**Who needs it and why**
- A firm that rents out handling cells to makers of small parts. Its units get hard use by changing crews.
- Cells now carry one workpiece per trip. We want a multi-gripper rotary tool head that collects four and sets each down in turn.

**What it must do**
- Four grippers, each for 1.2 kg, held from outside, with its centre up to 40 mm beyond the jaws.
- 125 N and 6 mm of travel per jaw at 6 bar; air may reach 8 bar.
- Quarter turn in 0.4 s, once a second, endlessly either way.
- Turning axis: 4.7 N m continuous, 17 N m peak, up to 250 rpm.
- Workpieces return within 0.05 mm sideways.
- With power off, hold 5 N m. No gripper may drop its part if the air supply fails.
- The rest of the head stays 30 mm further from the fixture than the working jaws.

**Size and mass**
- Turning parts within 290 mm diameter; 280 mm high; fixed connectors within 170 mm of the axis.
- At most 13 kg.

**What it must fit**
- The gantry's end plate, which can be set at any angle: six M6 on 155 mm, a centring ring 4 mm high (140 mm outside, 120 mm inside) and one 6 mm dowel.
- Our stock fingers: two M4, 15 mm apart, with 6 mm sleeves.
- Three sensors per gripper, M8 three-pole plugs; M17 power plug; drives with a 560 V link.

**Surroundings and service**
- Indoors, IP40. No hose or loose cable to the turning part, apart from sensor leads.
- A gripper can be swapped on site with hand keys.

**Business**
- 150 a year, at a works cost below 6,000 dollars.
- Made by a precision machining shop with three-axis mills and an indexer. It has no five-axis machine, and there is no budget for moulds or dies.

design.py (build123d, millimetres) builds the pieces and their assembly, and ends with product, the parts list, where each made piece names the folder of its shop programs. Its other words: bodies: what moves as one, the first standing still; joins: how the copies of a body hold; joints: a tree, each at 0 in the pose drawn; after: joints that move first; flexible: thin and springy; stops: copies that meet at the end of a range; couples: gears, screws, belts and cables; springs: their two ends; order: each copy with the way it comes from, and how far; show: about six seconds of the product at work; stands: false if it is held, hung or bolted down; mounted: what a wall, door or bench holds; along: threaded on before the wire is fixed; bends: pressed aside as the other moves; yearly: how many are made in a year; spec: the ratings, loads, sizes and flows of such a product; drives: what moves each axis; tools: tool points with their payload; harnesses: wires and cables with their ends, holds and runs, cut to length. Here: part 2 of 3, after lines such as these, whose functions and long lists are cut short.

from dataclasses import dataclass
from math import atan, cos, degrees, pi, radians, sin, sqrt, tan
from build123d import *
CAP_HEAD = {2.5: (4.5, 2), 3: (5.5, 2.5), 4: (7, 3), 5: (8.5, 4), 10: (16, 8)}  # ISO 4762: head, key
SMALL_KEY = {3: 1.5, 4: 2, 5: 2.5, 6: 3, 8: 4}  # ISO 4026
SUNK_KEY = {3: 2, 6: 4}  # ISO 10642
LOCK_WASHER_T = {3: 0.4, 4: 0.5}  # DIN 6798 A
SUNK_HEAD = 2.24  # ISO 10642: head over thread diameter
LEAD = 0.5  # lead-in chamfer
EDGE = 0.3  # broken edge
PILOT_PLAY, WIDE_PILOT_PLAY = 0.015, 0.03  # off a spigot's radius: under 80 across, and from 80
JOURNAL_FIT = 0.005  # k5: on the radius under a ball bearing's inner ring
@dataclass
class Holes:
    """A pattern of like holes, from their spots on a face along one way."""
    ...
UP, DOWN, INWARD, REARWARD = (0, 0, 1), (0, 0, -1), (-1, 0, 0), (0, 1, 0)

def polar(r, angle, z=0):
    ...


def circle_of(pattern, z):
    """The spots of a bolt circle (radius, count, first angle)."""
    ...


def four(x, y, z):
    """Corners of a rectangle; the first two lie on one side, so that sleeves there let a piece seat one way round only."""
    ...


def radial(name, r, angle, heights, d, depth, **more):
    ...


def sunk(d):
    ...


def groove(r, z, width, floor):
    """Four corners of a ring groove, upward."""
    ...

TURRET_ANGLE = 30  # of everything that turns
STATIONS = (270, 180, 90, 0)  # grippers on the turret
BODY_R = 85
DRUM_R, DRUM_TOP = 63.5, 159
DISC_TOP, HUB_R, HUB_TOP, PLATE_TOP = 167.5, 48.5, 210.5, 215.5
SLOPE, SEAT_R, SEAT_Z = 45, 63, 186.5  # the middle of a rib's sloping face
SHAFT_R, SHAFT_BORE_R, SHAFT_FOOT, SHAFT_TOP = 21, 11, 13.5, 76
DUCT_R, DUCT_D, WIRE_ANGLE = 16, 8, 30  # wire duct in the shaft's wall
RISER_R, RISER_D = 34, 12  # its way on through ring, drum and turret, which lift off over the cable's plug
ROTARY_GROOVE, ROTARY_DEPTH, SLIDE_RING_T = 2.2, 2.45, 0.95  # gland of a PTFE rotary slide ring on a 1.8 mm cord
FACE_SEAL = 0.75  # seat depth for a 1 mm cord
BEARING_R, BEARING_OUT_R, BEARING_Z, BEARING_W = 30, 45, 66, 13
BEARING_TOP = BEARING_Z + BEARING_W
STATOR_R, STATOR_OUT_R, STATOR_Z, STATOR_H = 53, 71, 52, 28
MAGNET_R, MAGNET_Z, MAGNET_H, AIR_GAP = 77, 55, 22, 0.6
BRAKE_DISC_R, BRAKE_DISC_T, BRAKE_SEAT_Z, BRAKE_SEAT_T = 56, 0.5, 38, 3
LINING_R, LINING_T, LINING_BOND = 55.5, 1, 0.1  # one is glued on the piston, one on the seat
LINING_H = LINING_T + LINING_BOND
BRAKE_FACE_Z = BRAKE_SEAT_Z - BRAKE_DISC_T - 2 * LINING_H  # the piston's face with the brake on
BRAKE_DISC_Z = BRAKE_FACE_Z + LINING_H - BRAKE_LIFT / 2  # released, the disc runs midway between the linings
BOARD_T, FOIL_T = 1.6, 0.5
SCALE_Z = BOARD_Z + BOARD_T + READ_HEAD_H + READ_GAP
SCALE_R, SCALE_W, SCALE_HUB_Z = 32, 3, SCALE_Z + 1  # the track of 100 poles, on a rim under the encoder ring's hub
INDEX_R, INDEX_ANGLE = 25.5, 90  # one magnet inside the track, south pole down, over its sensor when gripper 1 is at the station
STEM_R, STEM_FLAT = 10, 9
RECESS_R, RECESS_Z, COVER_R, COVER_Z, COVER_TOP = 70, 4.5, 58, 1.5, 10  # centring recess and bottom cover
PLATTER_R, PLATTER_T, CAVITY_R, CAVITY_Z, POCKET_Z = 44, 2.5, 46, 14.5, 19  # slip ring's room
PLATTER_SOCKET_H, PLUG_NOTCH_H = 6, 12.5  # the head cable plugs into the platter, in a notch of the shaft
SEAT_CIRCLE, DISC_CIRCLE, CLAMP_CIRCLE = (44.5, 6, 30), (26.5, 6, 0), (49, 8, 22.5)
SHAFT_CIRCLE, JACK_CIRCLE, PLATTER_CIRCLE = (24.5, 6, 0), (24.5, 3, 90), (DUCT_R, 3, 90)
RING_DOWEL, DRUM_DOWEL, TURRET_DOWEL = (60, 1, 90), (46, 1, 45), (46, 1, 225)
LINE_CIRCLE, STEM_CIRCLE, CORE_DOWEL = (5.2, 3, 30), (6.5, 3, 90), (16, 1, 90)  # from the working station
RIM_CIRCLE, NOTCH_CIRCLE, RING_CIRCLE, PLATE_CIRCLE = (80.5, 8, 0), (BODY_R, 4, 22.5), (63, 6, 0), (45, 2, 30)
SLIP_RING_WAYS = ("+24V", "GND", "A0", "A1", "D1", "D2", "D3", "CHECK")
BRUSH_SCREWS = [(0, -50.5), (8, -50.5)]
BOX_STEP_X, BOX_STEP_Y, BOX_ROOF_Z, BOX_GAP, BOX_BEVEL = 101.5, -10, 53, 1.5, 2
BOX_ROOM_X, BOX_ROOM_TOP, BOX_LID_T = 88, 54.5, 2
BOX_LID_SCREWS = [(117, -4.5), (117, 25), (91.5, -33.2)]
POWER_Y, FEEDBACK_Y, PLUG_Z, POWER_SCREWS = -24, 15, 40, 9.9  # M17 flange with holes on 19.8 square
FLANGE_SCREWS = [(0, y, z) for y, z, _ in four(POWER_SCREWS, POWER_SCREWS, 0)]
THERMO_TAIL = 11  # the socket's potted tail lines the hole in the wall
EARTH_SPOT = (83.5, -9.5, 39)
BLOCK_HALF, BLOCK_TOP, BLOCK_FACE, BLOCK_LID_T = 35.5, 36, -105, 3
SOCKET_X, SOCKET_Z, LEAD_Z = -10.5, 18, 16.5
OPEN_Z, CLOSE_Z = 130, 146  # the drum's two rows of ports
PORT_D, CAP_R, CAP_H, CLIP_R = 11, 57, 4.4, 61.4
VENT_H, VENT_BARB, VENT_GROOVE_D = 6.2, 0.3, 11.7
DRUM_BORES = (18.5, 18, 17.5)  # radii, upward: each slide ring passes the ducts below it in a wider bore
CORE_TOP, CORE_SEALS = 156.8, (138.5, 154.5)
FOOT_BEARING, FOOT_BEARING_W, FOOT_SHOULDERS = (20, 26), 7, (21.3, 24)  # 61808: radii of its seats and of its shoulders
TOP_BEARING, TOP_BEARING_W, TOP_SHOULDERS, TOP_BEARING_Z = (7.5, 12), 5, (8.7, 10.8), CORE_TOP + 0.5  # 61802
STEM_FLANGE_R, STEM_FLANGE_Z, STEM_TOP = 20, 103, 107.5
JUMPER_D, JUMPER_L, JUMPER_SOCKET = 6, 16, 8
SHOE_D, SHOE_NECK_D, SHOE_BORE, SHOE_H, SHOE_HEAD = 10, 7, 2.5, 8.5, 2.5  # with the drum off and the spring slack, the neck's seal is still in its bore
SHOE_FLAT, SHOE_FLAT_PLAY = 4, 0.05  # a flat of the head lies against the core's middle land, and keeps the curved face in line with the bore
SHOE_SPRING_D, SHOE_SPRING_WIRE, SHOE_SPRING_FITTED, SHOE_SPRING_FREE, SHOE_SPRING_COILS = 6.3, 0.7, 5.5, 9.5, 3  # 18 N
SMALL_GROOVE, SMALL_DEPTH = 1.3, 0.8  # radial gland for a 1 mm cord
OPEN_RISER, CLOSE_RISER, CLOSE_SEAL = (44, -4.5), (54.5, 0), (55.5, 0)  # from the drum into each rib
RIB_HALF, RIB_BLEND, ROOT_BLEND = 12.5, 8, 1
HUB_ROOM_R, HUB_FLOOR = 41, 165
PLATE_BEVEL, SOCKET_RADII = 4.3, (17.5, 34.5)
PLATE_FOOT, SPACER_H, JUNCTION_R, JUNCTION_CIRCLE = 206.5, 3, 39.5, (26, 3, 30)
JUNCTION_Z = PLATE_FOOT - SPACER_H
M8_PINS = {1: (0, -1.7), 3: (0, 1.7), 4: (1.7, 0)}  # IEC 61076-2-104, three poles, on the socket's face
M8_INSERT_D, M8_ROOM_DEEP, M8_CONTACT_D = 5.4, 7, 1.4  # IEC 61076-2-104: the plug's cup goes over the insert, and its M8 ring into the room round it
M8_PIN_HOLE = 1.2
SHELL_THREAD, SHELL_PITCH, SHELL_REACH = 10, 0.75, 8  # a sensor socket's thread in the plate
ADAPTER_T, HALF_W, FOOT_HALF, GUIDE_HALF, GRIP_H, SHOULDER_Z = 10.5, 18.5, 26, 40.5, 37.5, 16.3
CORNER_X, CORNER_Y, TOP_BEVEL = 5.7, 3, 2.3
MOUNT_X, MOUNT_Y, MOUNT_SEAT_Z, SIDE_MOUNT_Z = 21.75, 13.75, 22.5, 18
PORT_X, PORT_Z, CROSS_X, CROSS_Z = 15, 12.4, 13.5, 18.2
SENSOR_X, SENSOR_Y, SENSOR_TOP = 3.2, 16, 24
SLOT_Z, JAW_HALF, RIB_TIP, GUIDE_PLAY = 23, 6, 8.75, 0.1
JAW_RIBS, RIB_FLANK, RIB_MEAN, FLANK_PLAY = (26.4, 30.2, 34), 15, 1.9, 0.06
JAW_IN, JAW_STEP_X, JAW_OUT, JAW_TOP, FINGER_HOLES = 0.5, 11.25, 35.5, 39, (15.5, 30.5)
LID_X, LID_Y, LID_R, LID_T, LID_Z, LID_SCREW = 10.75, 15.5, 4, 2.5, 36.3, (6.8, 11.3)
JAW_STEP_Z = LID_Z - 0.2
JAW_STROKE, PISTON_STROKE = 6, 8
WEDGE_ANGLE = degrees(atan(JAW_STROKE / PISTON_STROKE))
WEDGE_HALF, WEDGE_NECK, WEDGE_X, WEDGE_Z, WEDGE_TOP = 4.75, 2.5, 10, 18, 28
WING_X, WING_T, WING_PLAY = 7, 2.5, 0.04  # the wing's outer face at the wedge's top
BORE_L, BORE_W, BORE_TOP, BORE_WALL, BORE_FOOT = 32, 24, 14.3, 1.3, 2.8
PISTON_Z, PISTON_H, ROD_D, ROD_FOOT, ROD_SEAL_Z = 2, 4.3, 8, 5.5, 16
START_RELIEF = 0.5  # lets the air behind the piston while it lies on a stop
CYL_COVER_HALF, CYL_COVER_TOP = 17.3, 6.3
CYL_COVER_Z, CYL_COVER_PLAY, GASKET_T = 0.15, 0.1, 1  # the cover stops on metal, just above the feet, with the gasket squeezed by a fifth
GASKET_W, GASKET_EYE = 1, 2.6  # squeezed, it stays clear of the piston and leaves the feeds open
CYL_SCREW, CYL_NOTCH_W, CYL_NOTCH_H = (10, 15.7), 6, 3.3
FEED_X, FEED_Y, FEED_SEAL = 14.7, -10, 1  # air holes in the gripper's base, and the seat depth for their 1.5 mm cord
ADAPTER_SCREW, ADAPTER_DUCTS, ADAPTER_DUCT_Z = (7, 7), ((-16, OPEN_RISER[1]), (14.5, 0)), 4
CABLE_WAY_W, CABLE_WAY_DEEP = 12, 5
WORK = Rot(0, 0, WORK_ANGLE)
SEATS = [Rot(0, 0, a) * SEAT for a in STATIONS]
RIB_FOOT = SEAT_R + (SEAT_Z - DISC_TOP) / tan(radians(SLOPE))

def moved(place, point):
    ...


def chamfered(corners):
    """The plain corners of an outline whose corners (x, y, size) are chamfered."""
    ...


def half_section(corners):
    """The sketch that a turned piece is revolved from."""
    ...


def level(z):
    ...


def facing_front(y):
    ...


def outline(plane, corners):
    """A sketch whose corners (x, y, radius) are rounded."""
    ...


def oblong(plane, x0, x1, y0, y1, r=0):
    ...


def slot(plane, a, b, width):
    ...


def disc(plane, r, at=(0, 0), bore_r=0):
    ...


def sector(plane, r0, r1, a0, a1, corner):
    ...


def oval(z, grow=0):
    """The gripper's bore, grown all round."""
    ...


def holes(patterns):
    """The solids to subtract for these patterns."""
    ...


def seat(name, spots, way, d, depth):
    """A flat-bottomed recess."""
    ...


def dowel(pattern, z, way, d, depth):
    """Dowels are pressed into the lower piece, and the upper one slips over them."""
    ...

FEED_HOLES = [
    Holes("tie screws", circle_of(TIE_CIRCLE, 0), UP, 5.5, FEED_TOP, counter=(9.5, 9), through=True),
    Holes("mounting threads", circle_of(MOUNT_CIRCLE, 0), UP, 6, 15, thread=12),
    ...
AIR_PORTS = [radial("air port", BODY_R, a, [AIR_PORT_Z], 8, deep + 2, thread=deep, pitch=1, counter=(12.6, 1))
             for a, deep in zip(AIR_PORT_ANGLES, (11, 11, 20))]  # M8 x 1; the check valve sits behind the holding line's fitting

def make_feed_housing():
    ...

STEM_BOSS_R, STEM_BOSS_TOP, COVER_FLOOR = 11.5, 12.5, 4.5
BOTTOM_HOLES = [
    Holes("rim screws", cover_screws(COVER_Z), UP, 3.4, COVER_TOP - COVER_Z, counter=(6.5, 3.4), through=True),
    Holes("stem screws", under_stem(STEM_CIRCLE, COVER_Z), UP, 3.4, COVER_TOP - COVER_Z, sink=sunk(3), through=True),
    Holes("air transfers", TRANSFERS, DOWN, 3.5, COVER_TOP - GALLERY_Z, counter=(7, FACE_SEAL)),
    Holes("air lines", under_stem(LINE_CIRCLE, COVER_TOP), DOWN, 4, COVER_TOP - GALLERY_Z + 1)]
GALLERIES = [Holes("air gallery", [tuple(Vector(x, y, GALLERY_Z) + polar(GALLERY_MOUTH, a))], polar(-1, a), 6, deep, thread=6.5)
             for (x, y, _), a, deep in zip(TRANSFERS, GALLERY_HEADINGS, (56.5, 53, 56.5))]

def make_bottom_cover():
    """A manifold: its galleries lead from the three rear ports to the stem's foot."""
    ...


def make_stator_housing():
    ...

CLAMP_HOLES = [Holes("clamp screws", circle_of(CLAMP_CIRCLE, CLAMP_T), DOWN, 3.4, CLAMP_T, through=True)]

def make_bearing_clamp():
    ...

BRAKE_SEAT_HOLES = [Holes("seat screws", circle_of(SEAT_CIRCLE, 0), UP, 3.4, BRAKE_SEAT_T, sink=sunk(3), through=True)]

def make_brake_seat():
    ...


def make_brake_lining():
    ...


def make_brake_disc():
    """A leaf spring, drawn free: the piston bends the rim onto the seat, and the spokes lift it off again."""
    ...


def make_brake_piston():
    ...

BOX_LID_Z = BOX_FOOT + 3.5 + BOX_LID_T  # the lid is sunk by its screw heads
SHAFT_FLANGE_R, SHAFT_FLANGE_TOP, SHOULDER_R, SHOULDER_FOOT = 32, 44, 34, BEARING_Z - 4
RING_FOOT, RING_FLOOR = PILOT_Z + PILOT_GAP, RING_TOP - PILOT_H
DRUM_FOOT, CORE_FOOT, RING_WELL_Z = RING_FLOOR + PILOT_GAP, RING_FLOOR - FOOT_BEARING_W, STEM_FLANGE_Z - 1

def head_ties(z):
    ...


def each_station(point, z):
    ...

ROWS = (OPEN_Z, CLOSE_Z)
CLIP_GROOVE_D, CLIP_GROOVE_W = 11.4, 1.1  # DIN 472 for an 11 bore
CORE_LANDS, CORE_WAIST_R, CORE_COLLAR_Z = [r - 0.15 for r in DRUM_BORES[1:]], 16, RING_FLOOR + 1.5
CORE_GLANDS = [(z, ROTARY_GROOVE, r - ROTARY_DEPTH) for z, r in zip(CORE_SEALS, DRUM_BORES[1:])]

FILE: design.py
CORE_WAISTS = [(CORE_COLLAR_Z, OPEN_Z + SHOE_FLAT), (CLOSE_Z - SHOE_FLAT, CORE_SEALS[1] - 2.5)]  # from, to
CORE_JOURNALS, CORE_END = [r + JOURNAL_FIT for r, _ in (FOOT_BEARING, TOP_BEARING)], TOP_BEARING_Z + TOP_BEARING_W
CORE_SECTION = [
    (0, CORE_FOOT), (CORE_JOURNALS[0], CORE_FOOT, LEAD), (CORE_JOURNALS[0], RING_FLOOR), (FOOT_SHOULDERS[0], RING_FLOOR), (FOOT_SHOULDERS[0], CORE_COLLAR_Z, EDGE),
    *[(CORE_WAIST_R, z) for z in CORE_WAISTS[0]], (CORE_LANDS[0], CORE_WAISTS[0][1], LEAD), *groove(CORE_LANDS[0], *CORE_GLANDS[0]), (CORE_LANDS[0], CORE_WAISTS[1][0], LEAD),
    *[(CORE_WAIST_R, z) for z in CORE_WAISTS[1]], (CORE_LANDS[1], CORE_WAISTS[1][1]), *groove(CORE_LANDS[1], *CORE_GLANDS[1]), (CORE_LANDS[1], CORE_TOP, EDGE),
    (TOP_SHOULDERS[0], CORE_TOP), (TOP_SHOULDERS[0], TOP_BEARING_Z), (CORE_JOURNALS[1], TOP_BEARING_Z), (CORE_JOURNALS[1], CORE_END, LEAD), (0, CORE_END)]
LINE_TOPS = {"opening": OPEN_Z - 0.5, "closing": CLOSE_Z + 2, "holding": CLOSE_Z + 2}  # the first ends low, to spare its shoe spring's seat
SHOE_PLACES = [Plane((r - SHOE_H, 0, z), x_dir=(0, 1, 0), z_dir=(1, 0, 0)).location for r, z in zip(DRUM_BORES, ROWS)]
SHOE_SEAT = SHOE_HEAD + 0.3  # from the drum's bore to the floor behind a shoe's head


def jumper_sockets(z, way):
    return Holes("jumper sockets", circle_of(LINE_CIRCLE, z), way, JUMPER_D, JUMPER_SOCKET, sink=JUMPER_D + 2 * LEAD, reamed=True)


CORE_HOLES = [
    jumper_sockets(CORE_FOOT, UP),
    *[Holes(f"{line} line", [spot], UP, 4, z - CORE_FOOT) for (line, z), spot in zip(LINE_TOPS.items(), circle_of(LINE_CIRCLE, CORE_FOOT))],
    *[radial("shoe pocket", r - SHOE_SEAT, 0, [z], SHOE_NECK_D, SHOE_H + SHOE_SPRING_FITTED - SHOE_SEAT, sink=SHOE_NECK_D + 2 * EDGE, reamed=True, point=180)
      for r, z in zip(DRUM_BORES, ROWS)],
    *[radial("shoe duct", 8, 0, [z], 4, 9 - x) for (x, _, _), z in zip(circle_of(LINE_CIRCLE, 0), ROWS)],
    radial("holding air outlet", CORE_WAIST_R, 270, [CLOSE_Z], 4, CORE_WAIST_R - LINE_CIRCLE[0])]


def core_slot():
    """Takes the stem's dowel: the core can't turn, but follows the drum's run-out."""
    r, _, angle = CORE_DOWEL
    return slot(level(CORE_FOOT + 5.5), polar(r - 0.5, angle), polar(r + 0.5, angle), 4.1)


def shoe_seats():
    """Their walls in the middle land guide the shoes' flats."""
    half = SHOE_FLAT + SHOE_FLAT_PLAY
    return [oblong(Plane(place).offset(SHOE_H - SHOE_SEAT), -SHOE_D, SHOE_D, -half, half, 3.2) for place in SHOE_PLACES]


def make_distributor_core():
    """The upper waist carries holding air to every gripper's closing side; the lower one vents their opening sides."""
    with BuildPart() as part:
        revolve(half_section(CORE_SECTION), Axis.Z)
        extrude(core_slot(), 6, dir=DOWN, mode=Mode.SUBTRACT)
        for pocket in shoe_seats():
            extrude(pocket, SHOE_SEAT, dir=(1, 0, 0), mode=Mode.SUBTRACT)
        add(holes(CORE_HOLES), mode=Mode.SUBTRACT)
    return part.part


SHOE_R, SHOE_GLAND = DRUM_BORES[1], (1.25, SMALL_GROOVE, SHOE_NECK_D / 2 - SMALL_DEPTH)
SHOE_SECTION = [(SHOE_BORE / 2, 0), (SHOE_NECK_D / 2 - 0.05, 0), *groove(SHOE_NECK_D / 2 - 0.05, *SHOE_GLAND), (SHOE_NECK_D / 2 - 0.05, SHOE_H - SHOE_HEAD),
                (SHOE_D / 2, SHOE_H - SHOE_HEAD), (SHOE_D / 2, SHOE_H), (SHOE_BORE / 2, SHOE_H)]


def make_valve_shoe():
    """Covers one duct of the drum at the working station and joins it to a switched line.
    Its sealed neck has half the face's area, which balances the air from either side; the spring follows 1 mm of wear."""
    with BuildPart() as part:
        revolve(half_section(SHOE_SECTION), Axis.Z)
        extrude(disc(Plane.XZ, SHOE_R, (0, SHOE_H - SHOE_R)), SHOE_FLAT, both=True, mode=Mode.INTERSECT)
    return part.part


def make_shoe_spring():
    with BuildPart() as part:
        extrude(disc(Plane.XY, SHOE_SPRING_D / 2, bore_r=SHOE_SPRING_D / 2 - SHOE_SPRING_WIRE), SHOE_SPRING_FITTED)
    return part.part


JUMPER_R, JUMPER_SEALS = JUMPER_D / 2 - 0.08, (1.7, JUMPER_L - 1.7)
JUMPER_GROOVES = sorted([(z, SMALL_GROOVE, JUMPER_D / 2 - SMALL_DEPTH) for z in JUMPER_SEALS] + [(JUMPER_L / 2, JUMPER_L - 6.6, 2.5)])
JUMPER_SECTION = [(SHOE_BORE / 2, 0), (JUMPER_R, 0), *[c for g in JUMPER_GROOVES for c in groove(JUMPER_R, *g)], (JUMPER_R, JUMPER_L), (SHOE_BORE / 2, JUMPER_L)]


def make_jumper_tube():
    """Takes one air line from the stem into the core, and rocks in its two O-rings as the core floats."""
    with BuildPart() as part:
        revolve(half_section(JUMPER_SECTION), Axis.Z)
    return part.part


STEM_SECTION = [(0, COVER_TOP), (STEM_R - PILOT_PLAY, COVER_TOP, LEAD), (STEM_R - PILOT_PLAY, STEM_FLANGE_Z), (STEM_FLANGE_R, STEM_FLANGE_Z, EDGE),
                (STEM_FLANGE_R, STEM_TOP, LEAD), (0, STEM_TOP)]
STEM_REACH = (STEM_TOP - COVER_TOP) / 2 + 0.2  # the lines are drilled from both ends
STEM_HOLES = [
    Holes("air lines", circle_of(LINE_CIRCLE, COVER_TOP), UP, 4.5, STEM_REACH, counter=(7, FACE_SEAL)),
    Holes("air lines", circle_of(LINE_CIRCLE, STEM_TOP), DOWN, 4.5, STEM_REACH), jumper_sockets(STEM_TOP, DOWN),
    dowel(CORE_DOWEL, STEM_TOP, DOWN, 4, 6),
    Holes("foot threads", circle_of(STEM_CIRCLE, COVER_TOP), UP, 3, 10.5, thread=8.5)]


def stem_flat():
    return oblong(level(STEM_BOSS_TOP + 0.5), -STEM_R, STEM_R, STEM_FLAT, STEM_FLAT + 8, 3.2)


def make_stem():
    with BuildPart() as part:
        revolve(half_section(STEM_SECTION), Axis.Z)
        extrude(stem_flat(), 4, dir=DOWN, mode=Mode.SUBTRACT)
        add(holes(STEM_HOLES), mode=Mode.SUBTRACT)
    return part.part


TURRET_SECTION = [  # the turned blank: ribs and hub are milled out of its cone
    (0, CORE_END + 0.7), (TOP_SHOULDERS[1], CORE_END + 0.7), (TOP_SHOULDERS[1], CORE_END + 0.2), (TOP_BEARING[1], CORE_END + 0.2), (TOP_BEARING[1], TOP_BEARING_Z, LEAD),
    (DRUM_BORES[2] - PILOT_PLAY, TOP_BEARING_Z, EDGE), (DRUM_BORES[2] - PILOT_PLAY, DRUM_TOP), (BODY_R, DRUM_TOP, EDGE), (BODY_R, DISC_TOP - EDGE),
    (HUB_R + 1, DISC_TOP - EDGE + BODY_R - HUB_R - 1), (HUB_R + 1, HUB_TOP), (HUB_ROOM_R, HUB_TOP, LEAD), (HUB_ROOM_R, HUB_FLOOR), (0, HUB_FLOOR)]
TURRET_HOLES = [
    Holes("tie screws", head_ties(DISC_TOP), DOWN, 6.6, DISC_TOP - DRUM_TOP, sink=sunk(6), through=True),
    Holes("wire riser", [polar(RISER_R, WIRE_ANGLE, DRUM_TOP)], UP, RISER_D, HUB_FLOOR - DRUM_TOP, through=True),
    Holes("opening risers", each_station(OPEN_RISER, DRUM_TOP), UP, 3.4, 32),
    Holes("plate threads", circle_of(PLATE_CIRCLE, HUB_TOP), DOWN, 3, 10, thread=8),
    dowel(TURRET_DOWEL, DRUM_TOP, UP, 4, 6.5)]


def rib_holes(place):
    way = tuple(-Plane(place).z_dir)
    corners = [moved(place, p) for p in four(*ADAPTER_SCREW, 0)]
    opening, closing = (moved(place, (*p, 0)) for p in ADAPTER_DUCTS)
    return [Holes("adapter threads with sleeves", corners[:2], way, 4, 13, thread=11, counter=(6, 2)),
            Holes("adapter threads", corners[2:], way, 4, 13, thread=11),
            Holes("opening duct", [opening], way, 3, 11), Holes("closing duct", [closing], way, 3, 26.5, through=True)]


RIB_HEAD, RIB_TOE = -FOOT_HALF - 0.3, (RIB_FOOT - SEAT_R) / cos(radians(SLOPE))


def rib_seat(place):
    """The sloping face, from the notch in the hub down to the disc."""
    return oblong(Plane(place), RIB_HEAD, RIB_TOE, -32, 32)


def hub_outline():
    with BuildSketch(level(DISC_TOP)) as star:
        Circle(HUB_R)
        Rectangle(2 * BODY_R + 30, 2 * RIB_HALF)
        Rectangle(2 * RIB_HALF, 2 * BODY_R + 30)
        fillet([v for v in star.vertices() if Vector(v).length < HUB_R + 1], RIB_BLEND)
    return star.sketch


def make_turret():
    with BuildPart() as part:
        extrude(disc(level(DISC_TOP), BODY_R + 30), -15)
        extrude(hub_outline(), HUB_TOP - DISC_TOP + 1)
        fillet(part.faces().filter_by(Plane.XY).group_by(Axis.Z)[1][0].inner_wires()[0].edges(), ROOT_BLEND)
        revolve(half_section(TURRET_SECTION), Axis.Z, mode=Mode.INTERSECT)
        for angle, place in zip(STATIONS, SEATS):
            extrude(rib_seat(place), 30, dir=Plane(place).z_dir, mode=Mode.SUBTRACT)
            extrude(oblong(level(DISC_TOP).rotated((0, 0, angle)), RIB_FOOT, BODY_R + 5, -HALF_W, HALF_W), 10, dir=UP, mode=Mode.SUBTRACT)
            add(holes(rib_holes(place)), mode=Mode.SUBTRACT)
        add(holes(TURRET_HOLES), mode=Mode.SUBTRACT)
    return part.part


SOCKET_PLACES = [Rot(0, 0, a) * Pos(r, 0, PLATE_TOP) for a in range(0, 360, 60) for r in SOCKET_RADII]
PLATE_SECTION = [(0, PLATE_FOOT), (HUB_ROOM_R - 0.05, PLATE_FOOT, EDGE), (HUB_ROOM_R - 0.05, HUB_TOP), (HUB_R, HUB_TOP), (HUB_R, PLATE_TOP, PLATE_BEVEL), (0, PLATE_TOP)]
PLATE_HOLES = [
    Holes("plate screws", circle_of(PLATE_CIRCLE, PLATE_TOP), DOWN, 3.4, PLATE_TOP - HUB_TOP, sink=sunk(3), through=True),
    Holes("socket threads", [tuple(p.position) for p in SOCKET_PLACES], DOWN, SHELL_THREAD, PLATE_TOP - PLATE_FOOT, thread=PLATE_TOP - PLATE_FOOT, pitch=SHELL_PITCH, through=True),
    Holes("board threads", circle_of(JUNCTION_CIRCLE, PLATE_FOOT), UP, 3, 7.6, thread=6.2)]
JUNCTION_SCREWS = [(x, -y) for x, y, _ in circle_of(JUNCTION_CIRCLE, 0)]  # the board hangs with its parts downward


def make_socket_plate():
    with BuildPart() as part:
        revolve(half_section(PLATE_SECTION), Axis.Z)
        add(holes(PLATE_HOLES), mode=Mode.SUBTRACT)
    return part.part


def make_junction_board():
    with BuildPart() as part:
        with BuildSketch():
            Circle(JUNCTION_R)
            with Locations(*[moved(place, pin)[:2] for place in SOCKET_PLACES for pin in M8_PINS.values()]):
                Circle(M8_PIN_HOLE / 2, mode=Mode.SUBTRACT)
            with Locations(*JUNCTION_SCREWS):
                Circle(3.2 / 2, mode=Mode.SUBTRACT)
        extrude(amount=BOARD_T)
    return part.part


# ================================================================ gripper
ADAPTER_HOLES = [
    Holes("adapter screws", four(*ADAPTER_SCREW, ADAPTER_T), DOWN, 4.5, ADAPTER_T, counter=(7.5, 4.3), through=True),
    Holes("cross ducts", [(x, -HALF_W, ADAPTER_DUCT_Z) for x, _ in ADAPTER_DUCTS], REARWARD, 4, 20.5, thread=5),
    Holes("gripper threads with sleeves", four(MOUNT_X, MOUNT_Y, ADAPTER_T)[:2], DOWN, 4, ADAPTER_T, thread=ADAPTER_T, counter=(6, 2), through=True),
    Holes("gripper threads", four(MOUNT_X, MOUNT_Y, ADAPTER_T)[2:], DOWN, 4, ADAPTER_T, thread=ADAPTER_T, through=True),
    Holes("air outlets", [(x, FEED_Y, ADAPTER_T) for x in (-FEED_X, FEED_X)], DOWN, 2, 7, counter=(5.4, FEED_SEAL)),
    Holes("air inlets", [(*p, 0) for p in ADAPTER_DUCTS], UP, 3, ADAPTER_DUCT_Z, counter=(7, FACE_SEAL)),
    seat("sleeve seats", four(*ADAPTER_SCREW, 0)[:2], UP, 6, 2)]


def adapter_outline(z):
    """With a way for the sensor cables in one side."""
    x, y = CABLE_WAY_W / 2, HALF_W - CABLE_WAY_DEEP
    return outline(level(z), [(-FOOT_HALF, -HALF_W), (FOOT_HALF, -HALF_W), (FOOT_HALF, HALF_W), (x, HALF_W), (x, y, 2.2), (-x, y, 2.2), (-x, HALF_W), (-FOOT_HALF, HALF_W)])


def make_adapter():
    with BuildPart() as part:
        extrude(adapter_outline(0), ADAPTER_T, dir=UP)
        add(holes(ADAPTER_HOLES), mode=Mode.SUBTRACT)
    return part.part


def rib_half(y, play=0):
    """Half the thickness of a guide rib at y from the middle."""
    return RIB_MEAN / 2 - play + ((JAW_HALF + RIB_TIP) / 2 - y) * tan(radians(RIB_FLANK))


def guide_section(half, tip, foot, top, play=0):
    right = [(half, foot)]
    for z in JAW_RIBS:
        right += [(half, z - rib_half(half, play)), (tip, z - rib_half(tip, play)), (tip, z + rib_half(tip, play)), (half, z + rib_half(half, play))]
    right.append((half, top))
    return right + [(-y, z) for y, z in right[::-1]]


GUIDE_SECTION = guide_section(JAW_HALF + GUIDE_PLAY, RIB_TIP + GUIDE_PLAY, SLOT_Z, GRIP_H + 1)
JAW_SECTION = guide_section(JAW_HALF, RIB_TIP, SLOT_Z + GUIDE_PLAY, JAW_TOP, FLANK_PLAY)


def both_sides(name, spots, d, depth, **more):
    return [Holes(name, [(x, s * HALF_W, z) for x, z in spots], (0, -s, 0), d, depth, **more) for s in (1, -1)]


SIDE_PORTS = both_sides("side ports", [(-PORT_X, PORT_Z), (PORT_X, PORT_Z)], 5, 8.7, thread=6.5)
PURGE_PORTS = both_sides("purge port", [(0, JAW_RIBS[1])], 4, 7, thread=5)
CROSS_PORTS = both_sides("cross duct plug", [(CROSS_X, CROSS_Z)], 3, 5.5, thread=4)
GRIPPER_MOUNTS = Holes("mounting screws", four(MOUNT_X, MOUNT_Y, GRIP_H), DOWN, 4.5, GRIP_H, counter=(7.5, GRIP_H - MOUNT_SEAT_Z), through=True)
SENSOR_STOP = Holes("sensor stop", [(-SENSOR_X, HALF_W, SENSOR_TOP)], (0, -1, 0), 2.5, 9, thread=8, counter=(5.5, 3.2))
GRIPPER_HOLES = [
    GRIPPER_MOUNTS, *SIDE_PORTS, *PURGE_PORTS, *CROSS_PORTS, SENSOR_STOP,
    *both_sides("side mounting holes", [(-MOUNT_X, SIDE_MOUNT_Z), (MOUNT_X, SIDE_MOUNT_Z)], 4.2, HALF_W, counter=(7.5, 2), through=True),
    Holes("cross duct", [(CROSS_X, -HALF_W, CROSS_Z)], REARWARD, 2.5, 2 * HALF_W, through=True), *both_sides("purge duct", [(0, JAW_RIBS[1])], 1, 10.2),
    *[Holes("attachment threads", [(s * GUIDE_HALF, y, 24.7) for y in (-11.4, 11.4)], (-s, 0, 0), 2.5, 6.5, thread=5) for s in (1, -1)],
    Holes("centre cover threads", four(*LID_SCREW, LID_Z), DOWN, 3, 8, thread=6.5),
    Holes("cylinder cover threads", four(*CYL_SCREW, CYL_COVER_TOP), UP, 3, 7.5, thread=6),
    Holes("sensor slots", [(x, SENSOR_Y, CYL_COVER_TOP) for x in (-SENSOR_X, SENSOR_X)], UP, 4, 14.5),
    Holes("opening feed", [(-FEED_X, y, BORE_FOOT) for y in (FEED_Y, -FEED_Y)], UP, 2, PORT_Z - BORE_FOOT),
    Holes("closing feed", [(FEED_X, y, BORE_FOOT) for y in (FEED_Y, -FEED_Y)], UP, 2, CROSS_Z + 0.8 - BORE_FOOT),
    Holes("closing duct", [(12.8, 0, BORE_TOP)], UP, 2, CROSS_Z - BORE_TOP),
    Holes("rod guide", [(0, 0, BORE_TOP)], UP, ROD_D, 4, reamed=True, through=True),
    seat("sleeve seats", four(MOUNT_X, MOUNT_Y, 0)[:2], UP, 6, 2)]
ROD_GROOVE_D, ROD_GROOVE_W = 9.6, 1.3
RECESS_HALF = CYL_COVER_HALF + CYL_COVER_PLAY
GASKET_EDGE = [(CYL_COVER_HALF, 12.2), (9.5, 12.2), (6.5, BORE_W / 2 + BORE_WALL)]  # a quarter of the face round the bore's mouth


def cover_cheek(z, side, play=0):
    """One of the cylinder cover's two cheeks, which it is screwed down on; with play, its open recess in the housing."""
    (x, y), *bends = [(x, y + CYL_COVER_PLAY - play) for x, y in GASKET_EDGE]
    right = [(x + play, HALF_W + 4, 2.2) if play else (x, HALF_W), (x + play, y, 2.2 + play), *[(*p, 3.2) for p in bends]]
    return outline(level(z), [(s * side * c[0], side * c[1], *c[2:]) for s in (1, -1) for c in right[::s]])


def gripper_outline(z):
    quarter = [(GUIDE_HALF, HALF_W - CORNER_Y), (GUIDE_HALF - CORNER_X, HALF_W)]
    half = quarter + [(-x, y) for x, y in quarter[::-1]]
    return outline(level(z), half + [(-x, -y) for x, y in half])


def centre_cover_outline(z, grow=0):
    return oblong(level(z), -LID_X - grow, LID_X + grow, -LID_Y - grow, LID_Y + grow, LID_R + grow)


def wedge_pocket():
    return oblong(level(WEDGE_Z - 0.2), -WEDGE_X - 1, WEDGE_X + 1, -5.8, 5.8, 2.7)


def roof_relief():
    return slot(level(BORE_TOP + START_RELIEF), (12, -3), (12, 3), 6)


def sensor_slits():
    return [slot(facing_front(SENSOR_Y), (x, -2), (x, SENSOR_TOP), 3) for x in (-SENSOR_X, SENSOR_X)]


def make_gripper_housing():
    with BuildPart() as part:
        extrude(oblong(Plane.XY, -GUIDE_HALF, GUIDE_HALF, -HALF_W, HALF_W), GRIP_H, dir=UP)
        chamfer(part.edges().filter_by(Axis.X).group_by(Axis.Z)[-1], TOP_BEVEL)
        extrude(gripper_outline(0), GRIP_H, dir=UP, mode=Mode.INTERSECT)
        for s in (-1, 1):
            extrude(oblong(Plane.XY, s * FOOT_HALF, s * GUIDE_HALF, -HALF_W, HALF_W), SHOULDER_Z, dir=UP, mode=Mode.SUBTRACT)
        extrude(oblong(Plane.XY, -RECESS_HALF, RECESS_HALF, -HALF_W, HALF_W), BORE_FOOT, dir=UP, mode=Mode.SUBTRACT)
        for side in (1, -1):
            extrude(cover_cheek(0, side, CYL_COVER_PLAY), CYL_COVER_TOP, dir=UP, mode=Mode.SUBTRACT)
        extrude(oval(0), BORE_TOP, mode=Mode.SUBTRACT)
        chamfer(part.faces().filter_by(Plane.XY).group_by(Axis.Z)[1][0].inner_wires()[0].edges(), EDGE)
        extrude(outline(Plane.YZ, GUIDE_SECTION), GUIDE_HALF, both=True, mode=Mode.SUBTRACT)
        extrude(roof_relief(), START_RELIEF, dir=DOWN, mode=Mode.SUBTRACT)
        extrude(wedge_pocket(), 6, dir=UP, mode=Mode.SUBTRACT)
        extrude(centre_cover_outline(LID_Z, 0.2), LID_T, dir=UP, mode=Mode.SUBTRACT)
        extrude(disc(level(ROD_SEAL_Z), ROD_GROOVE_D / 2), ROD_GROOVE_W / 2, both=True, mode=Mode.SUBTRACT)
        for slit in sensor_slits():
            extrude(slit, 3, dir=REARWARD, mode=Mode.SUBTRACT)
        add(holes(GRIPPER_HOLES), mode=Mode.SUBTRACT)
    return part.part


# On the wing's outer face: x points into the jaw, y across, z up the slope.
WING = Pos(WING_X, 0, WEDGE_TOP) * Rot(0, -WEDGE_ANGLE, 0)
HOOK_SIDE, HOOK_NECK = WEDGE_HALF + 0.1, WEDGE_NECK + 0.1
HOOK_FACES = (WING_PLAY, -WING_T - WING_PLAY, -2 * WING_T + 0.15)  # slot floor, the hook's two faces
JAW_HOLES = [Holes("finger threads", [(x, 0, JAW_TOP) for x in FINGER_HOLES], DOWN, 4, 12.5, thread=10, counter=(6, 2.5))]


def make_jaw():
    floor, behind, before = HOOK_FACES
    side = [(floor, HOOK_SIDE), (behind, HOOK_SIDE), (behind, HOOK_NECK), (before, HOOK_NECK), (before, HOOK_SIDE), (-15, HOOK_SIDE)]
    with BuildPart() as part:
        extrude(outline(Plane.YZ.offset(JAW_IN), JAW_SECTION), JAW_OUT - JAW_IN, dir=(1, 0, 0))
        extrude(oblong(level(JAW_STEP_Z), 0, JAW_STEP_X, -HALF_W, HALF_W), 5, dir=UP, mode=Mode.SUBTRACT)
        extrude(outline(Plane(WING), side + [(x, -y) for x, y in side[::-1]]), 25, both=True, mode=Mode.SUBTRACT)  # slanted T-slot
        add(holes(JAW_HOLES), mode=Mode.SUBTRACT)
    return part.part


ROD_R = ROD_D / 2 - 0.02
WEDGE_HOLES = [Holes("piston thread", [(0, 0, ROD_FOOT)], UP, 3, 9.5, thread=7.5)]


def wedge_outline(y):
    knee = WEDGE_TOP - (WEDGE_X - WING_X) * PISTON_STROKE / JAW_STROKE
    right = [(WEDGE_X, WEDGE_Z), (WEDGE_X, knee), (WING_X, WEDGE_TOP)]
    return outline(facing_front(y), right + [(-x, z) for x, z in right[::-1]])


def wedge_grooves(side):
    """The floors of the two grooves in one side."""
    ends = [moved(WING, (-1.5 * WING_T, 0, z)) for z in (5, -13)]
    return [slot(facing_front(side * WEDGE_NECK), *[(s * x, z) for x, _, z in ends], WING_T) for s in (1, -1)]


def make_wedge_hook():
    with BuildPart() as part:
        extrude(wedge_outline(0), WEDGE_HALF, both=True)
        for side in (1, -1):
            for floor in wedge_grooves(side):
                extrude(floor, WEDGE_HALF, dir=(0, side, 0), mode=Mode.SUBTRACT)
        revolve(half_section([(0, ROD_FOOT), (ROD_R, ROD_FOOT, EDGE), (ROD_R, WEDGE_Z), (0, WEDGE_Z)]), Axis.Z)
        add(holes(WEDGE_HOLES), mode=Mode.SUBTRACT)
    return part.part


PISTON_TOP, PISTON_SEAL_Z = PISTON_Z + PISTON_H, PISTON_Z + PISTON_H / 2
PISTON_PLAY, PISTON_GLAND, PISTON_GROOVE_W = 0.08, 1.25, 2
MAGNET_SPOTS = [(x, SENSOR_Y - 8, PISTON_TOP) for x in (-SENSOR_X, SENSOR_X)]  # one before each sensor slot: 7 mT there
PISTON_HOLES = [Holes("piston screw", [(0, 0, PISTON_Z)], UP, 3.4, PISTON_H, sink=sunk(3), through=True),
                seat("rod seat", [(0, 0, PISTON_TOP)], DOWN, ROD_D, PISTON_TOP - ROD_FOOT), seat("magnet pockets", MAGNET_SPOTS, DOWN, 4.1, 2.1),
                seat("screw seal", [(0, 0, ROD_FOOT)], DOWN, 5.6, FACE_SEAL)]


def make_piston():
    with BuildPart() as part:
        extrude(oval(PISTON_Z, -PISTON_PLAY), PISTON_H)
        chamfer(part.edges().filter_by(Plane.XY), EDGE)
        extrude(oval(PISTON_SEAL_Z), PISTON_GROOVE_W / 2, both=True, mode=Mode.SUBTRACT)
        extrude(oval(PISTON_SEAL_Z, -PISTON_GLAND), PISTON_GROOVE_W / 2, both=True)
        add(holes(PISTON_HOLES), mode=Mode.SUBTRACT)
    return part.part


CYL_COVER_H = CYL_COVER_TOP - CYL_COVER_Z

CYL_COVER_HOLES = [
    Holes("cover screws", four(*CYL_SCREW, CYL_COVER_TOP), DOWN, 3.4, CYL_COVER_TOP, through=True),
    Holes("air feeds", [(x, FEED_Y, PISTON_Z) for x in (-FEED_X, FEED_X)], DOWN, 2, PISTON_Z, through=True),
    Holes("sensor slots", [(x, SENSOR_Y, CYL_COVER_TOP) for x in (-SENSOR_X, SENSOR_X)], DOWN, 4, CYL_COVER_TOP, through=True)]


def cylinder_cover_outline(z):
    return oblong(level(z), -CYL_COVER_HALF, CYL_COVER_HALF, -HALF_W, HALF_W)


def screw_notches():
    return [slot(level(CYL_NOTCH_H), (x, y), (x, 1.4 * y), CYL_NOTCH_W) for x, y, _ in four(*CYL_SCREW, 0)]


def opening_channels():
    """From the opening feeds to the room under the piston."""
    return [slot(level(PISTON_Z - START_RELIEF), (-FEED_X, y), (-10.5, 0.6 * y), 2.2) for y in (FEED_Y, -FEED_Y)]


def floor_relief():
    return oval(PISTON_Z - START_RELIEF, -1.5)


def make_cylinder_cover():
    with BuildPart() as part:
        extrude(cylinder_cover_outline(CYL_COVER_Z), PISTON_Z - CYL_COVER_Z, dir=UP)
        for side in (1, -1):
            extrude(cover_cheek(PISTON_Z, side), CYL_COVER_TOP - PISTON_Z, dir=UP)
        for pocket in (floor_relief(), *opening_channels()):
            extrude(pocket, CYL_COVER_H, dir=UP, mode=Mode.SUBTRACT)
        for notch in screw_notches():
            extrude(notch, CYL_NOTCH_H, dir=DOWN, mode=Mode.SUBTRACT)
        for slit in sensor_slits():
            extrude(slit, 3, dir=REARWARD, mode=Mode.SUBTRACT)
        add(holes(CYL_COVER_HOLES), mode=Mode.SUBTRACT)
    return part.part


def make_gasket():
    """A frame of even width, with an eye round each closing feed. The housing's feet and the cover's cheeks back it all round, and it spreads inward."""
    half = GASKET_EDGE + [(-x, y) for x, y in GASKET_EDGE[::-1]]
    edge, feeds = outline(Plane.XY, half + [(-x, -y) for x, y in half]), [(FEED_X, FEED_Y), (FEED_X, -FEED_Y)]
    with BuildPart() as part:
        extrude(edge, GASKET_T, dir=UP)
        with BuildSketch():
            add(edge)
            offset(amount=-GASKET_W, kind=Kind.INTERSECTION)
            with Locations(*feeds):
                Circle(GASKET_EYE / 2 + GASKET_W, mode=Mode.SUBTRACT)
        extrude(amount=GASKET_T, mode=Mode.SUBTRACT)
        with Locations(*feeds):
            Hole(GASKET_EYE / 2)
    return part.part


CENTRE_COVER_HOLES = [Holes("cover screws", four(*LID_SCREW, LID_T), DOWN, 3.4, LID_T, sink=SUNK_HEAD * 3, through=True)]


def make_centre_cover():
    with BuildPart() as part:
        extrude(centre_cover_outline(0), LID_T, dir=UP)
        add(holes(CENTRE_COVER_HOLES), mode=Mode.SUBTRACT)
    return part.part


# ================================================================ bought parts
def hexagon(z, across):
    with BuildSketch(level(z)) as shape:
        RegularPolygon(across / 2, 6, major_radius=False)
    return shape.sketch


def make_cap_screw(d, length):
    head, key = CAP_HEAD[d]
    with BuildPart() as part:
        revolve(half_section([(0, -length), (d / 2, -length, 0.1 * d), (d / 2, 0), (head / 2, 0), (head / 2, d, 0.1 * d), (0, d)]), Axis.Z)
        extrude(hexagon(d, key), -0.55 * d, mode=Mode.SUBTRACT)
    return part.part


def make_sunk_screw(d, length):
    head = SUNK_HEAD * d
    with BuildPart() as part:
        revolve(half_section([(0, -length), (d / 2, -length, 0.1 * d), (d / 2, (d - head) / 2), (head / 2, 0), (0, 0)]), Axis.Z)
        extrude(hexagon(0, SUNK_KEY[d]), -0.44 * d, mode=Mode.SUBTRACT)
    return part.part


def make_set_screw(d, length):
    with BuildPart() as part:
        revolve(half_section([(0, -length), (d / 2, -length, 0.12 * d), (d / 2, 0), (0, 0)]), Axis.Z)
        extrude(hexagon(0, SMALL_KEY[d]), -0.4 * d, mode=Mode.SUBTRACT)
    return part.part


def make_screw_plug():
    """DIN 908, M8 x 1."""
    with BuildPart() as part:
        revolve(half_section([(0, -8), (4, -8, LEAD), (4, 0), (6, 0), (6, 3, LEAD), (0, 3)]), Axis.Z)
        extrude(hexagon(3, 4), -4, mode=Mode.SUBTRACT)
    return part.part


def make_check_valve():
    """Screw-in cartridge, M8 x 1: it keeps the holding air in the head if the hose or the supply fails."""
    with BuildPart() as part:
        revolve(half_section([(1.25, -7), (4, -7, LEAD), (4, 0), (1.25, 0)]), Axis.Z)
        extrude(hexagon(0, 4), -2, mode=Mode.SUBTRACT)
    return part.part


def make_lock_washer(d):
    """DIN 6798 A: its teeth bite through the anodising, and so earth the piece under it."""
    with BuildPart() as part:
        with BuildSketch():
            Circle(d)
            Circle(round(1.07 * d, 1) / 2, mode=Mode.SUBTRACT)
            with PolarLocations(d, 9):
                Rectangle(1.2, 0.5, mode=Mode.SUBTRACT)
        extrude(amount=LOCK_WASHER_T[d])
    return part.part


def make_pin(d, length, bore=0, edge=EDGE):
    """Dowels, sleeves, spacers and magnets."""
    with BuildPart() as part:
        revolve(half_section([(bore / 2, 0), (d / 2, 0, edge), (d / 2, length, edge), (bore / 2, length)]), Axis.Z)
    return part.part


def make_o_ring(bore, cord):
    with BuildPart() as part:
        Torus((bore + cord) / 2, cord / 2)
    return part.part


def make_slide_ring(bore_r):
    """The running face of a rotary seal; an O-ring behind it presses it on."""
    with BuildPart() as part:
        extrude(disc(Plane.XY, bore_r + SLIDE_RING_T, bore_r=bore_r), ROTARY_GROOVE / 2 - 0.05, both=True)
    return part.part


def make_cord_seal(middle, cord):
    """A round cord along the edge of a sketch."""
    path = middle.faces()[0].outer_wire()
    with BuildPart() as part:
        with BuildSketch(Plane(path @ 0, z_dir=path % 0)):
            Circle(cord / 2)
        sweep(path=path)
    return part.part


def make_vent_plug():
    """Its barb holds it against the exhaust."""
    r, catch = PORT_D / 2, CLIP_R + CLIP_GROOVE_W - CAP_R - 0.05
    with BuildPart() as part:
        revolve(half_section([(0, 0), (r, 0, EDGE), (r, catch - 1), (r + VENT_BARB, catch), (r, catch), (r, VENT_H, EDGE), (0, VENT_H)]), Axis.Z)
    return part.part


def make_circlip():
    """DIN 472, 11 x 1, sprung into its groove."""
    outer, eye = CLIP_GROOVE_D / 2, (2.9, -2.7)
    with BuildPart() as part:
        with BuildSketch():
            Circle(outer)
            with Locations((0, -0.3)):
                Circle(outer - 1.2, mode=Mode.SUBTRACT)
            with Locations(eye, (-eye[0], eye[1])):
                Circle(1.5)
                Circle(0.6, mode=Mode.SUBTRACT)
            Rectangle(3.2, 2 * outer, align=(Align.CENTER, Align.MAX), mode=Mode.SUBTRACT)
        extrude(amount=1)
    return part.part


ROLLER_R, ROLLER = 37.1, 3.46  # the rollers' circle and half their diagonal


def make_bearing_outer_ring():
    r, mid = ROLLER_R + 0.25, BEARING_W / 2
    with BuildPart() as part:
        revolve(half_section([(r, 0), (BEARING_OUT_R, 0, 0.65), (BEARING_OUT_R, BEARING_W, 0.65), (r, BEARING_W), (r, mid + ROLLER), (r + ROLLER, mid), (r, mid - ROLLER)]), Axis.Z)
    return part.part


def make_bearing_inner_ring():
    r, mid = ROLLER_R - 0.25, BEARING_W / 2
    with BuildPart() as part:
        revolve(half_section([(BEARING_R, 0, 0.65), (r, 0), (r, mid - ROLLER), (ROLLER_R, mid - ROLLER), (ROLLER_R + ROLLER, mid), (ROLLER_R, mid + ROLLER),
                              (r, mid + ROLLER), (r, BEARING_W), (BEARING_R, BEARING_W, 0.65)]), Axis.Z)
    return part.part


def make_ball_inner_ring(radii, width):
    with BuildPart() as part:
        extrude(disc(Plane.XY, radii[0] + 0.32 * (radii[1] - radii[0]), bore_r=radii[0]), width)
    return part.part


def make_ball_outer_ring(radii, width):
    """With its balls and shields."""
    return make_pin(2 * radii[1], width, 2 * (radii[0] + 0.38 * (radii[1] - radii[0])))


def make_motor_stator():
    """36 teeth between potted end windings."""
    head, potted = 4, STATOR_OUT_R - 1.5
    with BuildPart() as part:
        revolve(half_section([(STATOR_R, 0, LEAD), (potted, 0, 1), (potted, head), (STATOR_OUT_R, head), (STATOR_OUT_R, STATOR_H - head),
                              (potted, STATOR_H - head), (potted, STATOR_H, 1), (STATOR_R, STATOR_H, LEAD)]), Axis.Z)
        with BuildSketch():
            with PolarLocations(STATOR_OUT_R, 36):
                Rectangle(2, 2.5)
        extrude(amount=STATOR_H, mode=Mode.SUBTRACT)
    return part.part


def make_magnet_ring():
    """42 magnets in a steel sleeve."""
    r = STATOR_OUT_R + AIR_GAP
    with BuildPart() as part:
        revolve(half_section([(r, 0), (MAGNET_R, 0, LEAD), (MAGNET_R, MAGNET_H, LEAD), (r, MAGNET_H)]), Axis.Z)
        with BuildSketch():
            with PolarLocations(r, 42):
                Rectangle(5, 1.5)
        extrude(amount=MAGNET_H, mode=Mode.SUBTRACT)
    return part.part


SCALE_HOLES = [Holes("ring screws", circle_of(DISC_CIRCLE, SCALE_HUB_Z), UP, 4.5, BRAKE_DISC_Z - SCALE_HUB_Z, counter=(7.5, 4.3), through=True),
               seat("index magnet", [polar(INDEX_R, INDEX_ANGLE, SCALE_HUB_Z)], UP, 2.1, 1)]


def make_encoder_ring():
    r, inner, outer = SHAFT_R + PILOT_PLAY, SCALE_R - SCALE_W / 2, SCALE_R + SCALE_W / 2
    with BuildPart() as part:
        revolve(half_section([(r, SCALE_HUB_Z, EDGE), (inner, SCALE_HUB_Z), (inner, SCALE_Z), (outer, SCALE_Z), (outer, SCALE_Z + 3), (SHAFT_FLANGE_R, SCALE_Z + 3),
                              (SHAFT_FLANGE_R, BRAKE_DISC_Z), (r, BRAKE_DISC_Z, LEAD)]), Axis.Z)
        add(holes(SCALE_HOLES), mode=Mode.SUBTRACT)
    return part.part


TRACKS = [26.5 + 2 * k for k in range(len(SLIP_RING_WAYS) + 1)]  # the innermost is the earth ring
PLATTER_HOLES = [Holes("platter screws", circle_of(PLATTER_CIRCLE, SHAFT_FOOT - PLATTER_T), UP, 3.4, PLATTER_T, sink=sunk(3), through=True)]
BRUSH_FACE, BRUSH_EAR_T = -45, 4.5


def make_slip_ring_platter():
    tracks = [c for r in TRACKS[::-1] for c in ((r + 0.7, SHAFT_FOOT), (r + 0.7, SHAFT_FOOT - 0.2), (r - 0.7, SHAFT_FOOT - 0.2), (r - 0.7, SHAFT_FOOT))]
    mouth = level(SHAFT_FOOT + PLATTER_SOCKET_H).rotated((0, 0, WIRE_ANGLE))
    with BuildPart() as part:
        revolve(half_section([(12.1, SHAFT_FOOT - PLATTER_T), (PLATTER_R, SHAFT_FOOT - PLATTER_T), (PLATTER_R, SHAFT_FOOT), *tracks, (12.1, SHAFT_FOOT)]), Axis.Z)
        extrude(oblong(mouth, DUCT_R - 3.1, DUCT_R + 3.1, -5.5, 5.5), PLATTER_SOCKET_H, dir=DOWN)  # JST PHD header, 2 x 4
        extrude(oblong(mouth, DUCT_R - 2.55, DUCT_R + 2.55, -4.95, 4.95), 4.6, dir=DOWN, mode=Mode.SUBTRACT)
        add(holes(PLATTER_HOLES), mode=Mode.SUBTRACT)
    return part.part


def make_brush_block():
    with BuildPart() as part:
        extrude(oblong(level(POCKET_Z), -4, 6, BRUSH_FACE, -25.5, 1), POCKET_Z - CAVITY_Z, dir=DOWN)
        extrude(oblong(level(POCKET_Z), -14, 0, BRUSH_FACE, -37, 1), POCKET_Z - CAVITY_Z, dir=DOWN)
        extrude(oblong(level(POCKET_Z), -4, 12, -54.5, -40, 2), BRUSH_EAR_T, dir=DOWN)
        with BuildSketch(level(SHAFT_FOOT - 0.2)):
            with Locations(*[(0, -r) for r in TRACKS]):
                Rectangle(4, 0.6)
        extrude(amount=3)
        with Locations(*[(*p, POCKET_Z) for p in BRUSH_SCREWS]):
            Hole(3.4 / 2)
    return part.part


INSERT_R, INSERT_FOOT, SHELL_TOP = M8_INSERT_D / 2, JUNCTION_Z - PLATE_TOP, 6
SHELL_FLOOR = SHELL_TOP - M8_ROOM_DEEP


def make_sensor_socket():
    """The shell of a two-piece M8 socket, IEC 61076-2-104: it is screwed tight at any angle, and the round insert on the board slides into it."""
    with BuildPart() as part:
        extrude(hexagon(0, 13), 3)
        revolve(half_section([(0, -SHELL_REACH), (SHELL_THREAD / 2, -SHELL_REACH, 0.2), (SHELL_THREAD / 2, 0), (5.75, 0), (5.75, SHELL_TOP, LEAD), (0, SHELL_TOP)]), Axis.Z)
        revolve(half_section([(0, -SHELL_REACH), (4, -SHELL_REACH), (4, SHELL_FLOOR - 3), (INSERT_R + 0.15, SHELL_FLOOR - 1), (INSERT_R + 0.15, SHELL_FLOOR),
                              (4, SHELL_FLOOR), (4, SHELL_TOP - LEAD), (4 + LEAD, SHELL_TOP), (0, SHELL_TOP)]), Axis.Z, mode=Mode.SUBTRACT)
        revolve(half_section([(6.4, 3), (8, 2.1), (8, 3)]), Axis.Z, mode=Mode.SUBTRACT)
    return part.part


def make_socket_cap():
    """Pushed into a sensor socket that has no plug; its skirt goes round the insert."""
    r, top = INSERT_R + 0.3, SHELL_TOP + 1.5
    with BuildPart() as part:
        revolve(half_section([(0, SHELL_TOP), (r, SHELL_TOP), (r, 1), (4, 1, EDGE), (4, SHELL_TOP), (5.5, SHELL_TOP), (5.5, top, EDGE), (0, top)]), Axis.Z)
    return part.part


def make_insert(r, foot, top, pins, pin_d, deep, shank=0):
    """A connector's insulator with the mouths of its contacts."""
    with BuildPart() as part:
        extrude(disc(level(foot), r), top - foot)
        with BuildSketch(level(top)):
            with Locations(*[p[:2] for p in pins]):
                Circle(pin_d / 2)
        extrude(amount=-deep, mode=Mode.SUBTRACT)
        if shank:
            with Locations(*pins):
                Hole(shank / 2, top - foot + 1)
    return part.part


def make_contacts(pins, foot, top, d, tail=0):
    with BuildPart() as part:
        with BuildSketch(level(foot)):
            with Locations(*[p[:2] for p in pins]):
                Circle(d / 2)
        extrude(amount=top - foot)
        if tail:
            with BuildSketch(level(foot)):
                with Locations(*[p[:2] for p in pins]):
                    Circle(0.5)
            extrude(amount=-tail)
    return part.part


POWER_FACE = Plane((31, -35.5, 0), x_dir=(1, 0, 0), z_dir=(0, -1, 0))  # from the middle of the flange
POWER_PINS = [(0, 0, 0), *circle_of((5, 6, 0), 0)]
POWER_FLANGE_T, POWER_NECK = 3, 16


def fluted(plane, r, shift=0):
    """A section of the elbow's grip, with twelve flutes."""
    corners = [polar(r - deep, a + b) for a in range(15, 360, 30) for b, deep in ((-4, 0), (0, 0.6), (4, 0))]
    return outline(plane, [(x + shift, y) for x, y, _ in corners])


def make_power_flange():
    """The square foot of the angled M17 receptacle, with the release hole of the elbow's latch."""
    with BuildPart() as part:
        extrude(oblong(Plane.YZ, -12.5, 12.5, -12.5, 12.5, 2.5), POWER_FLANGE_T, dir=(1, 0, 0))
        extrude(outline(Plane.YZ, chamfered([(-10, -10, 4.5), (10, -10, 4.5), (10, 10, 4.5), (-10, 10, 4.5)])), POWER_NECK, dir=(1, 0, 0))
        add(holes([Holes("lead way", [(POWER_NECK, 0, 0)], INWARD, 14, POWER_NECK, counter=(16, 5), through=True),
                   Holes("flange screws", [(POWER_FLANGE_T, y, z) for _, y, z in FLANGE_SCREWS], INWARD, 2.7, POWER_FLANGE_T, through=True),
                   Holes("release hole", [(11.5, -10, -5)], REARWARD, 1, 2)]), mode=Mode.SUBTRACT)
    return part.part


def make_power_connector():
    """The receptacle's elbow, which latches into its flange."""
    with BuildPart() as part:
        extrude(disc(Plane.YZ.offset(POWER_NECK), 10.8), 14)
        extrude(disc(Plane.YZ.offset(POWER_NECK), 8), -4.8)
        loft([fluted(POWER_FACE.offset(-17), 12), fluted(POWER_FACE.offset(-47), 13, 4)])
        nose = [(0, -17), (11.3, -17), (11.3, -12.5, 0.6), (9.3, -12.5), (9.3, -11.5), (10.3, -11.5), (10.3, -6, 0.6), (9.3, -6), (9.3, 0, EDGE), (8.3, 0), (8.3, -9), (0, -9)]
        revolve(POWER_FACE.location * half_section(nose), Axis(POWER_FACE.origin, POWER_FACE.z_dir))
        for a in range(0, 360, 90):  # ways between the bayonet's four lugs
            extrude(sector(POWER_FACE.offset(-11.5), 9.4, 11, a - 18, a + 18, 0.3), 6, dir=POWER_FACE.z_dir, mode=Mode.SUBTRACT)
        extrude(sector(POWER_FACE, 5.6, 8.7, -25, 25, 0.3), 0.5, dir=-POWER_FACE.z_dir)  # clip from the earth pin to the shell
        extrude(disc(Plane.YZ, 7), POWER_NECK + 8, mode=Mode.SUBTRACT)
    return part.part


def make_feedback_socket():
    with BuildPart() as part:
        extrude(hexagon(0, 17), 3.5)
        revolve(half_section([(0, -8), (6, -8, LEAD), (6, 0), (7.5, 0), (7.5, 8.5, LEAD), (5.8, 8.5), (5.8, 13, LEAD), (4.2, 13), (4.2, 16.5, EDGE), (3.2, 16.5), (3.2, 13), (0, 13)]), Axis.Z)
        add(make_contacts(circle_of((2.2, 8, 0), 0) + circle_of((0.7, 2, 0), 0), 13, 16, 0.5))
    return part.part


def make_thermistor_socket():
    with BuildPart() as part:
        revolve(half_section([(0, -THERMO_TAIL), (2.1, -THERMO_TAIL), (2.1, -5), (2.5, -5, EDGE), (2.5, 0), (3, 0), (3, 5, EDGE),
                              (2, 5), (2, 1.5), (0, 1.5)]), Axis.Z)
        add(make_contacts(circle_of((0.9, 2, 0), 0), 1.5, 4.5, 0.5))
    return part.part


SIGNAL_PINS = circle_of((2, 3, 90), 0) + circle_of((5.2, 9, 90), 0)


def make_signal_socket():
    with BuildPart() as part:
        revolve(half_section([(6.5, -4), (8, -4, EDGE), (8, 0), (12, 0), (12, 1.5, LEAD), (10, 1.5), (10, 4.5, LEAD), (8.2, 4.5), (8.2, 0.5), (6.5, 0.5)]), Axis.Z)
        extrude(disc(level(1), 0.8, (0, 10.5)), 2)  # key
    return part.part


# ================================================================ assembly
TURRET = Rot(0, 0, TURRET_ANGLE)
FLIP = Rot(180, 0, 0)
ADAPTERS = [TURRET * place for place in SEATS]
GRIPPERS = [place * Pos(0, 0, ADAPTER_T) for place in ADAPTERS]
POWER = Pos(BOX_STEP_X, POWER_Y, PLUG_Z)
SIGNAL = Pos(SOCKET_X, BLOCK_FACE, SOCKET_Z) * Rot(90, 0, 0)
JUNCTION = TURRET * Pos(0, 0, JUNCTION_Z) * FLIP
EARTH, EARTH_LUG_T = Pos(*EARTH_SPOT) * Rot(0, 90, 0), 0.8
BOX_LID_SEATS = [Pos(*p, BOX_LID_Z - BOX_LID_T) * FLIP for p in BOX_LID_SCREWS]
SEAL_MID = FACE_SEAL / 2
JUMPERS = [WORK * Pos(*spot) for spot in circle_of(LINE_CIRCLE, STEM_TOP - JUMPER_SOCKET)]


def at(spots):
    return [Pos(*spot) for spot in spots]


def copies(piece, places, frames=(Location(),)):
    return [frame * (place.location if isinstance(place, Plane) else place) * piece for frame in frames for place in places]


def seats_of(patterns, below):
    return [place for h in patterns for place in h.seats(below)]


if __name__ == "__main__":
    m3x8, m3x10, sunk_m3x8, dowel_pin, sleeve = make_cap_screw(3, 8), make_cap_screw(3, 10), make_sunk_screw(3, 8), make_pin(4, 10), make_pin(5.98, 3.9, 4.3)
    ring_5, ring_6, plug_m4 = make_o_ring(5, 1), make_o_ring(6, 1), make_set_screw(4, 4)
    assembly = Compound(children=[
        Location() * make_stator_housing(),  # Stator housing-1
        Location() * make_feed_housing(),  # Feed-through housing-1
        *copies(make_cap_screw(5, 20), FEED_HOLES[0].seats()),  # Housing screw
        AIR_PORTS[2].seats(11.5)[0] * make_check_valve(),  # Check valve-1
        Location() * make_bottom_cover(),  # Bottom cover-1
        *copies(m3x10, BOTTOM_HOLES[0].seats()),  # Bottom cover screw
        *copies(make_set_screw(6, 4), seats_of(GALLERIES, 0.9)),  # Gallery plug
        *copies(ring_5, BOTTOM_HOLES[2].seats(SEAL_MID)),  # Gallery seal
        Pos(0, 0, STATOR_Z) * make_motor_stator(),  # Motor stator-1
        Pos(0, 0, BEARING_Z) * make_bearing_outer_ring(),  # Bearing outer ring-1
        Pos(0, 0, BEARING_Z) * make_bearing_inner_ring(),  # Bearing inner ring-1
        Pos(0, 0, BEARING_TOP) * make_bearing_clamp(),  # Bearing clamp-1
        *copies(m3x10, CLAMP_HOLES[0].seats(), [Pos(0, 0, BEARING_TOP)]),  # Bearing clamp screw
        Pos(0, 0, BRAKE_SEAT_Z) * make_brake_seat(),  # Brake seat-1
        *copies(sunk_m3x8, BRAKE_SEAT_HOLES[0].seats(), [Pos(0, 0, BRAKE_SEAT_Z)]),  # Brake seat screw
        *copies(make_brake_lining(), at((0, 0, z) for z in (BRAKE_FACE_Z + LINING_BOND, BRAKE_SEAT_Z - LINING_H))),  # Brake lining
        TURRET * Pos(0, 0, BRAKE_DISC_Z) * make_brake_disc(),  # Brake disc-1
        Location() * make_brake_piston(),  # Brake piston-1
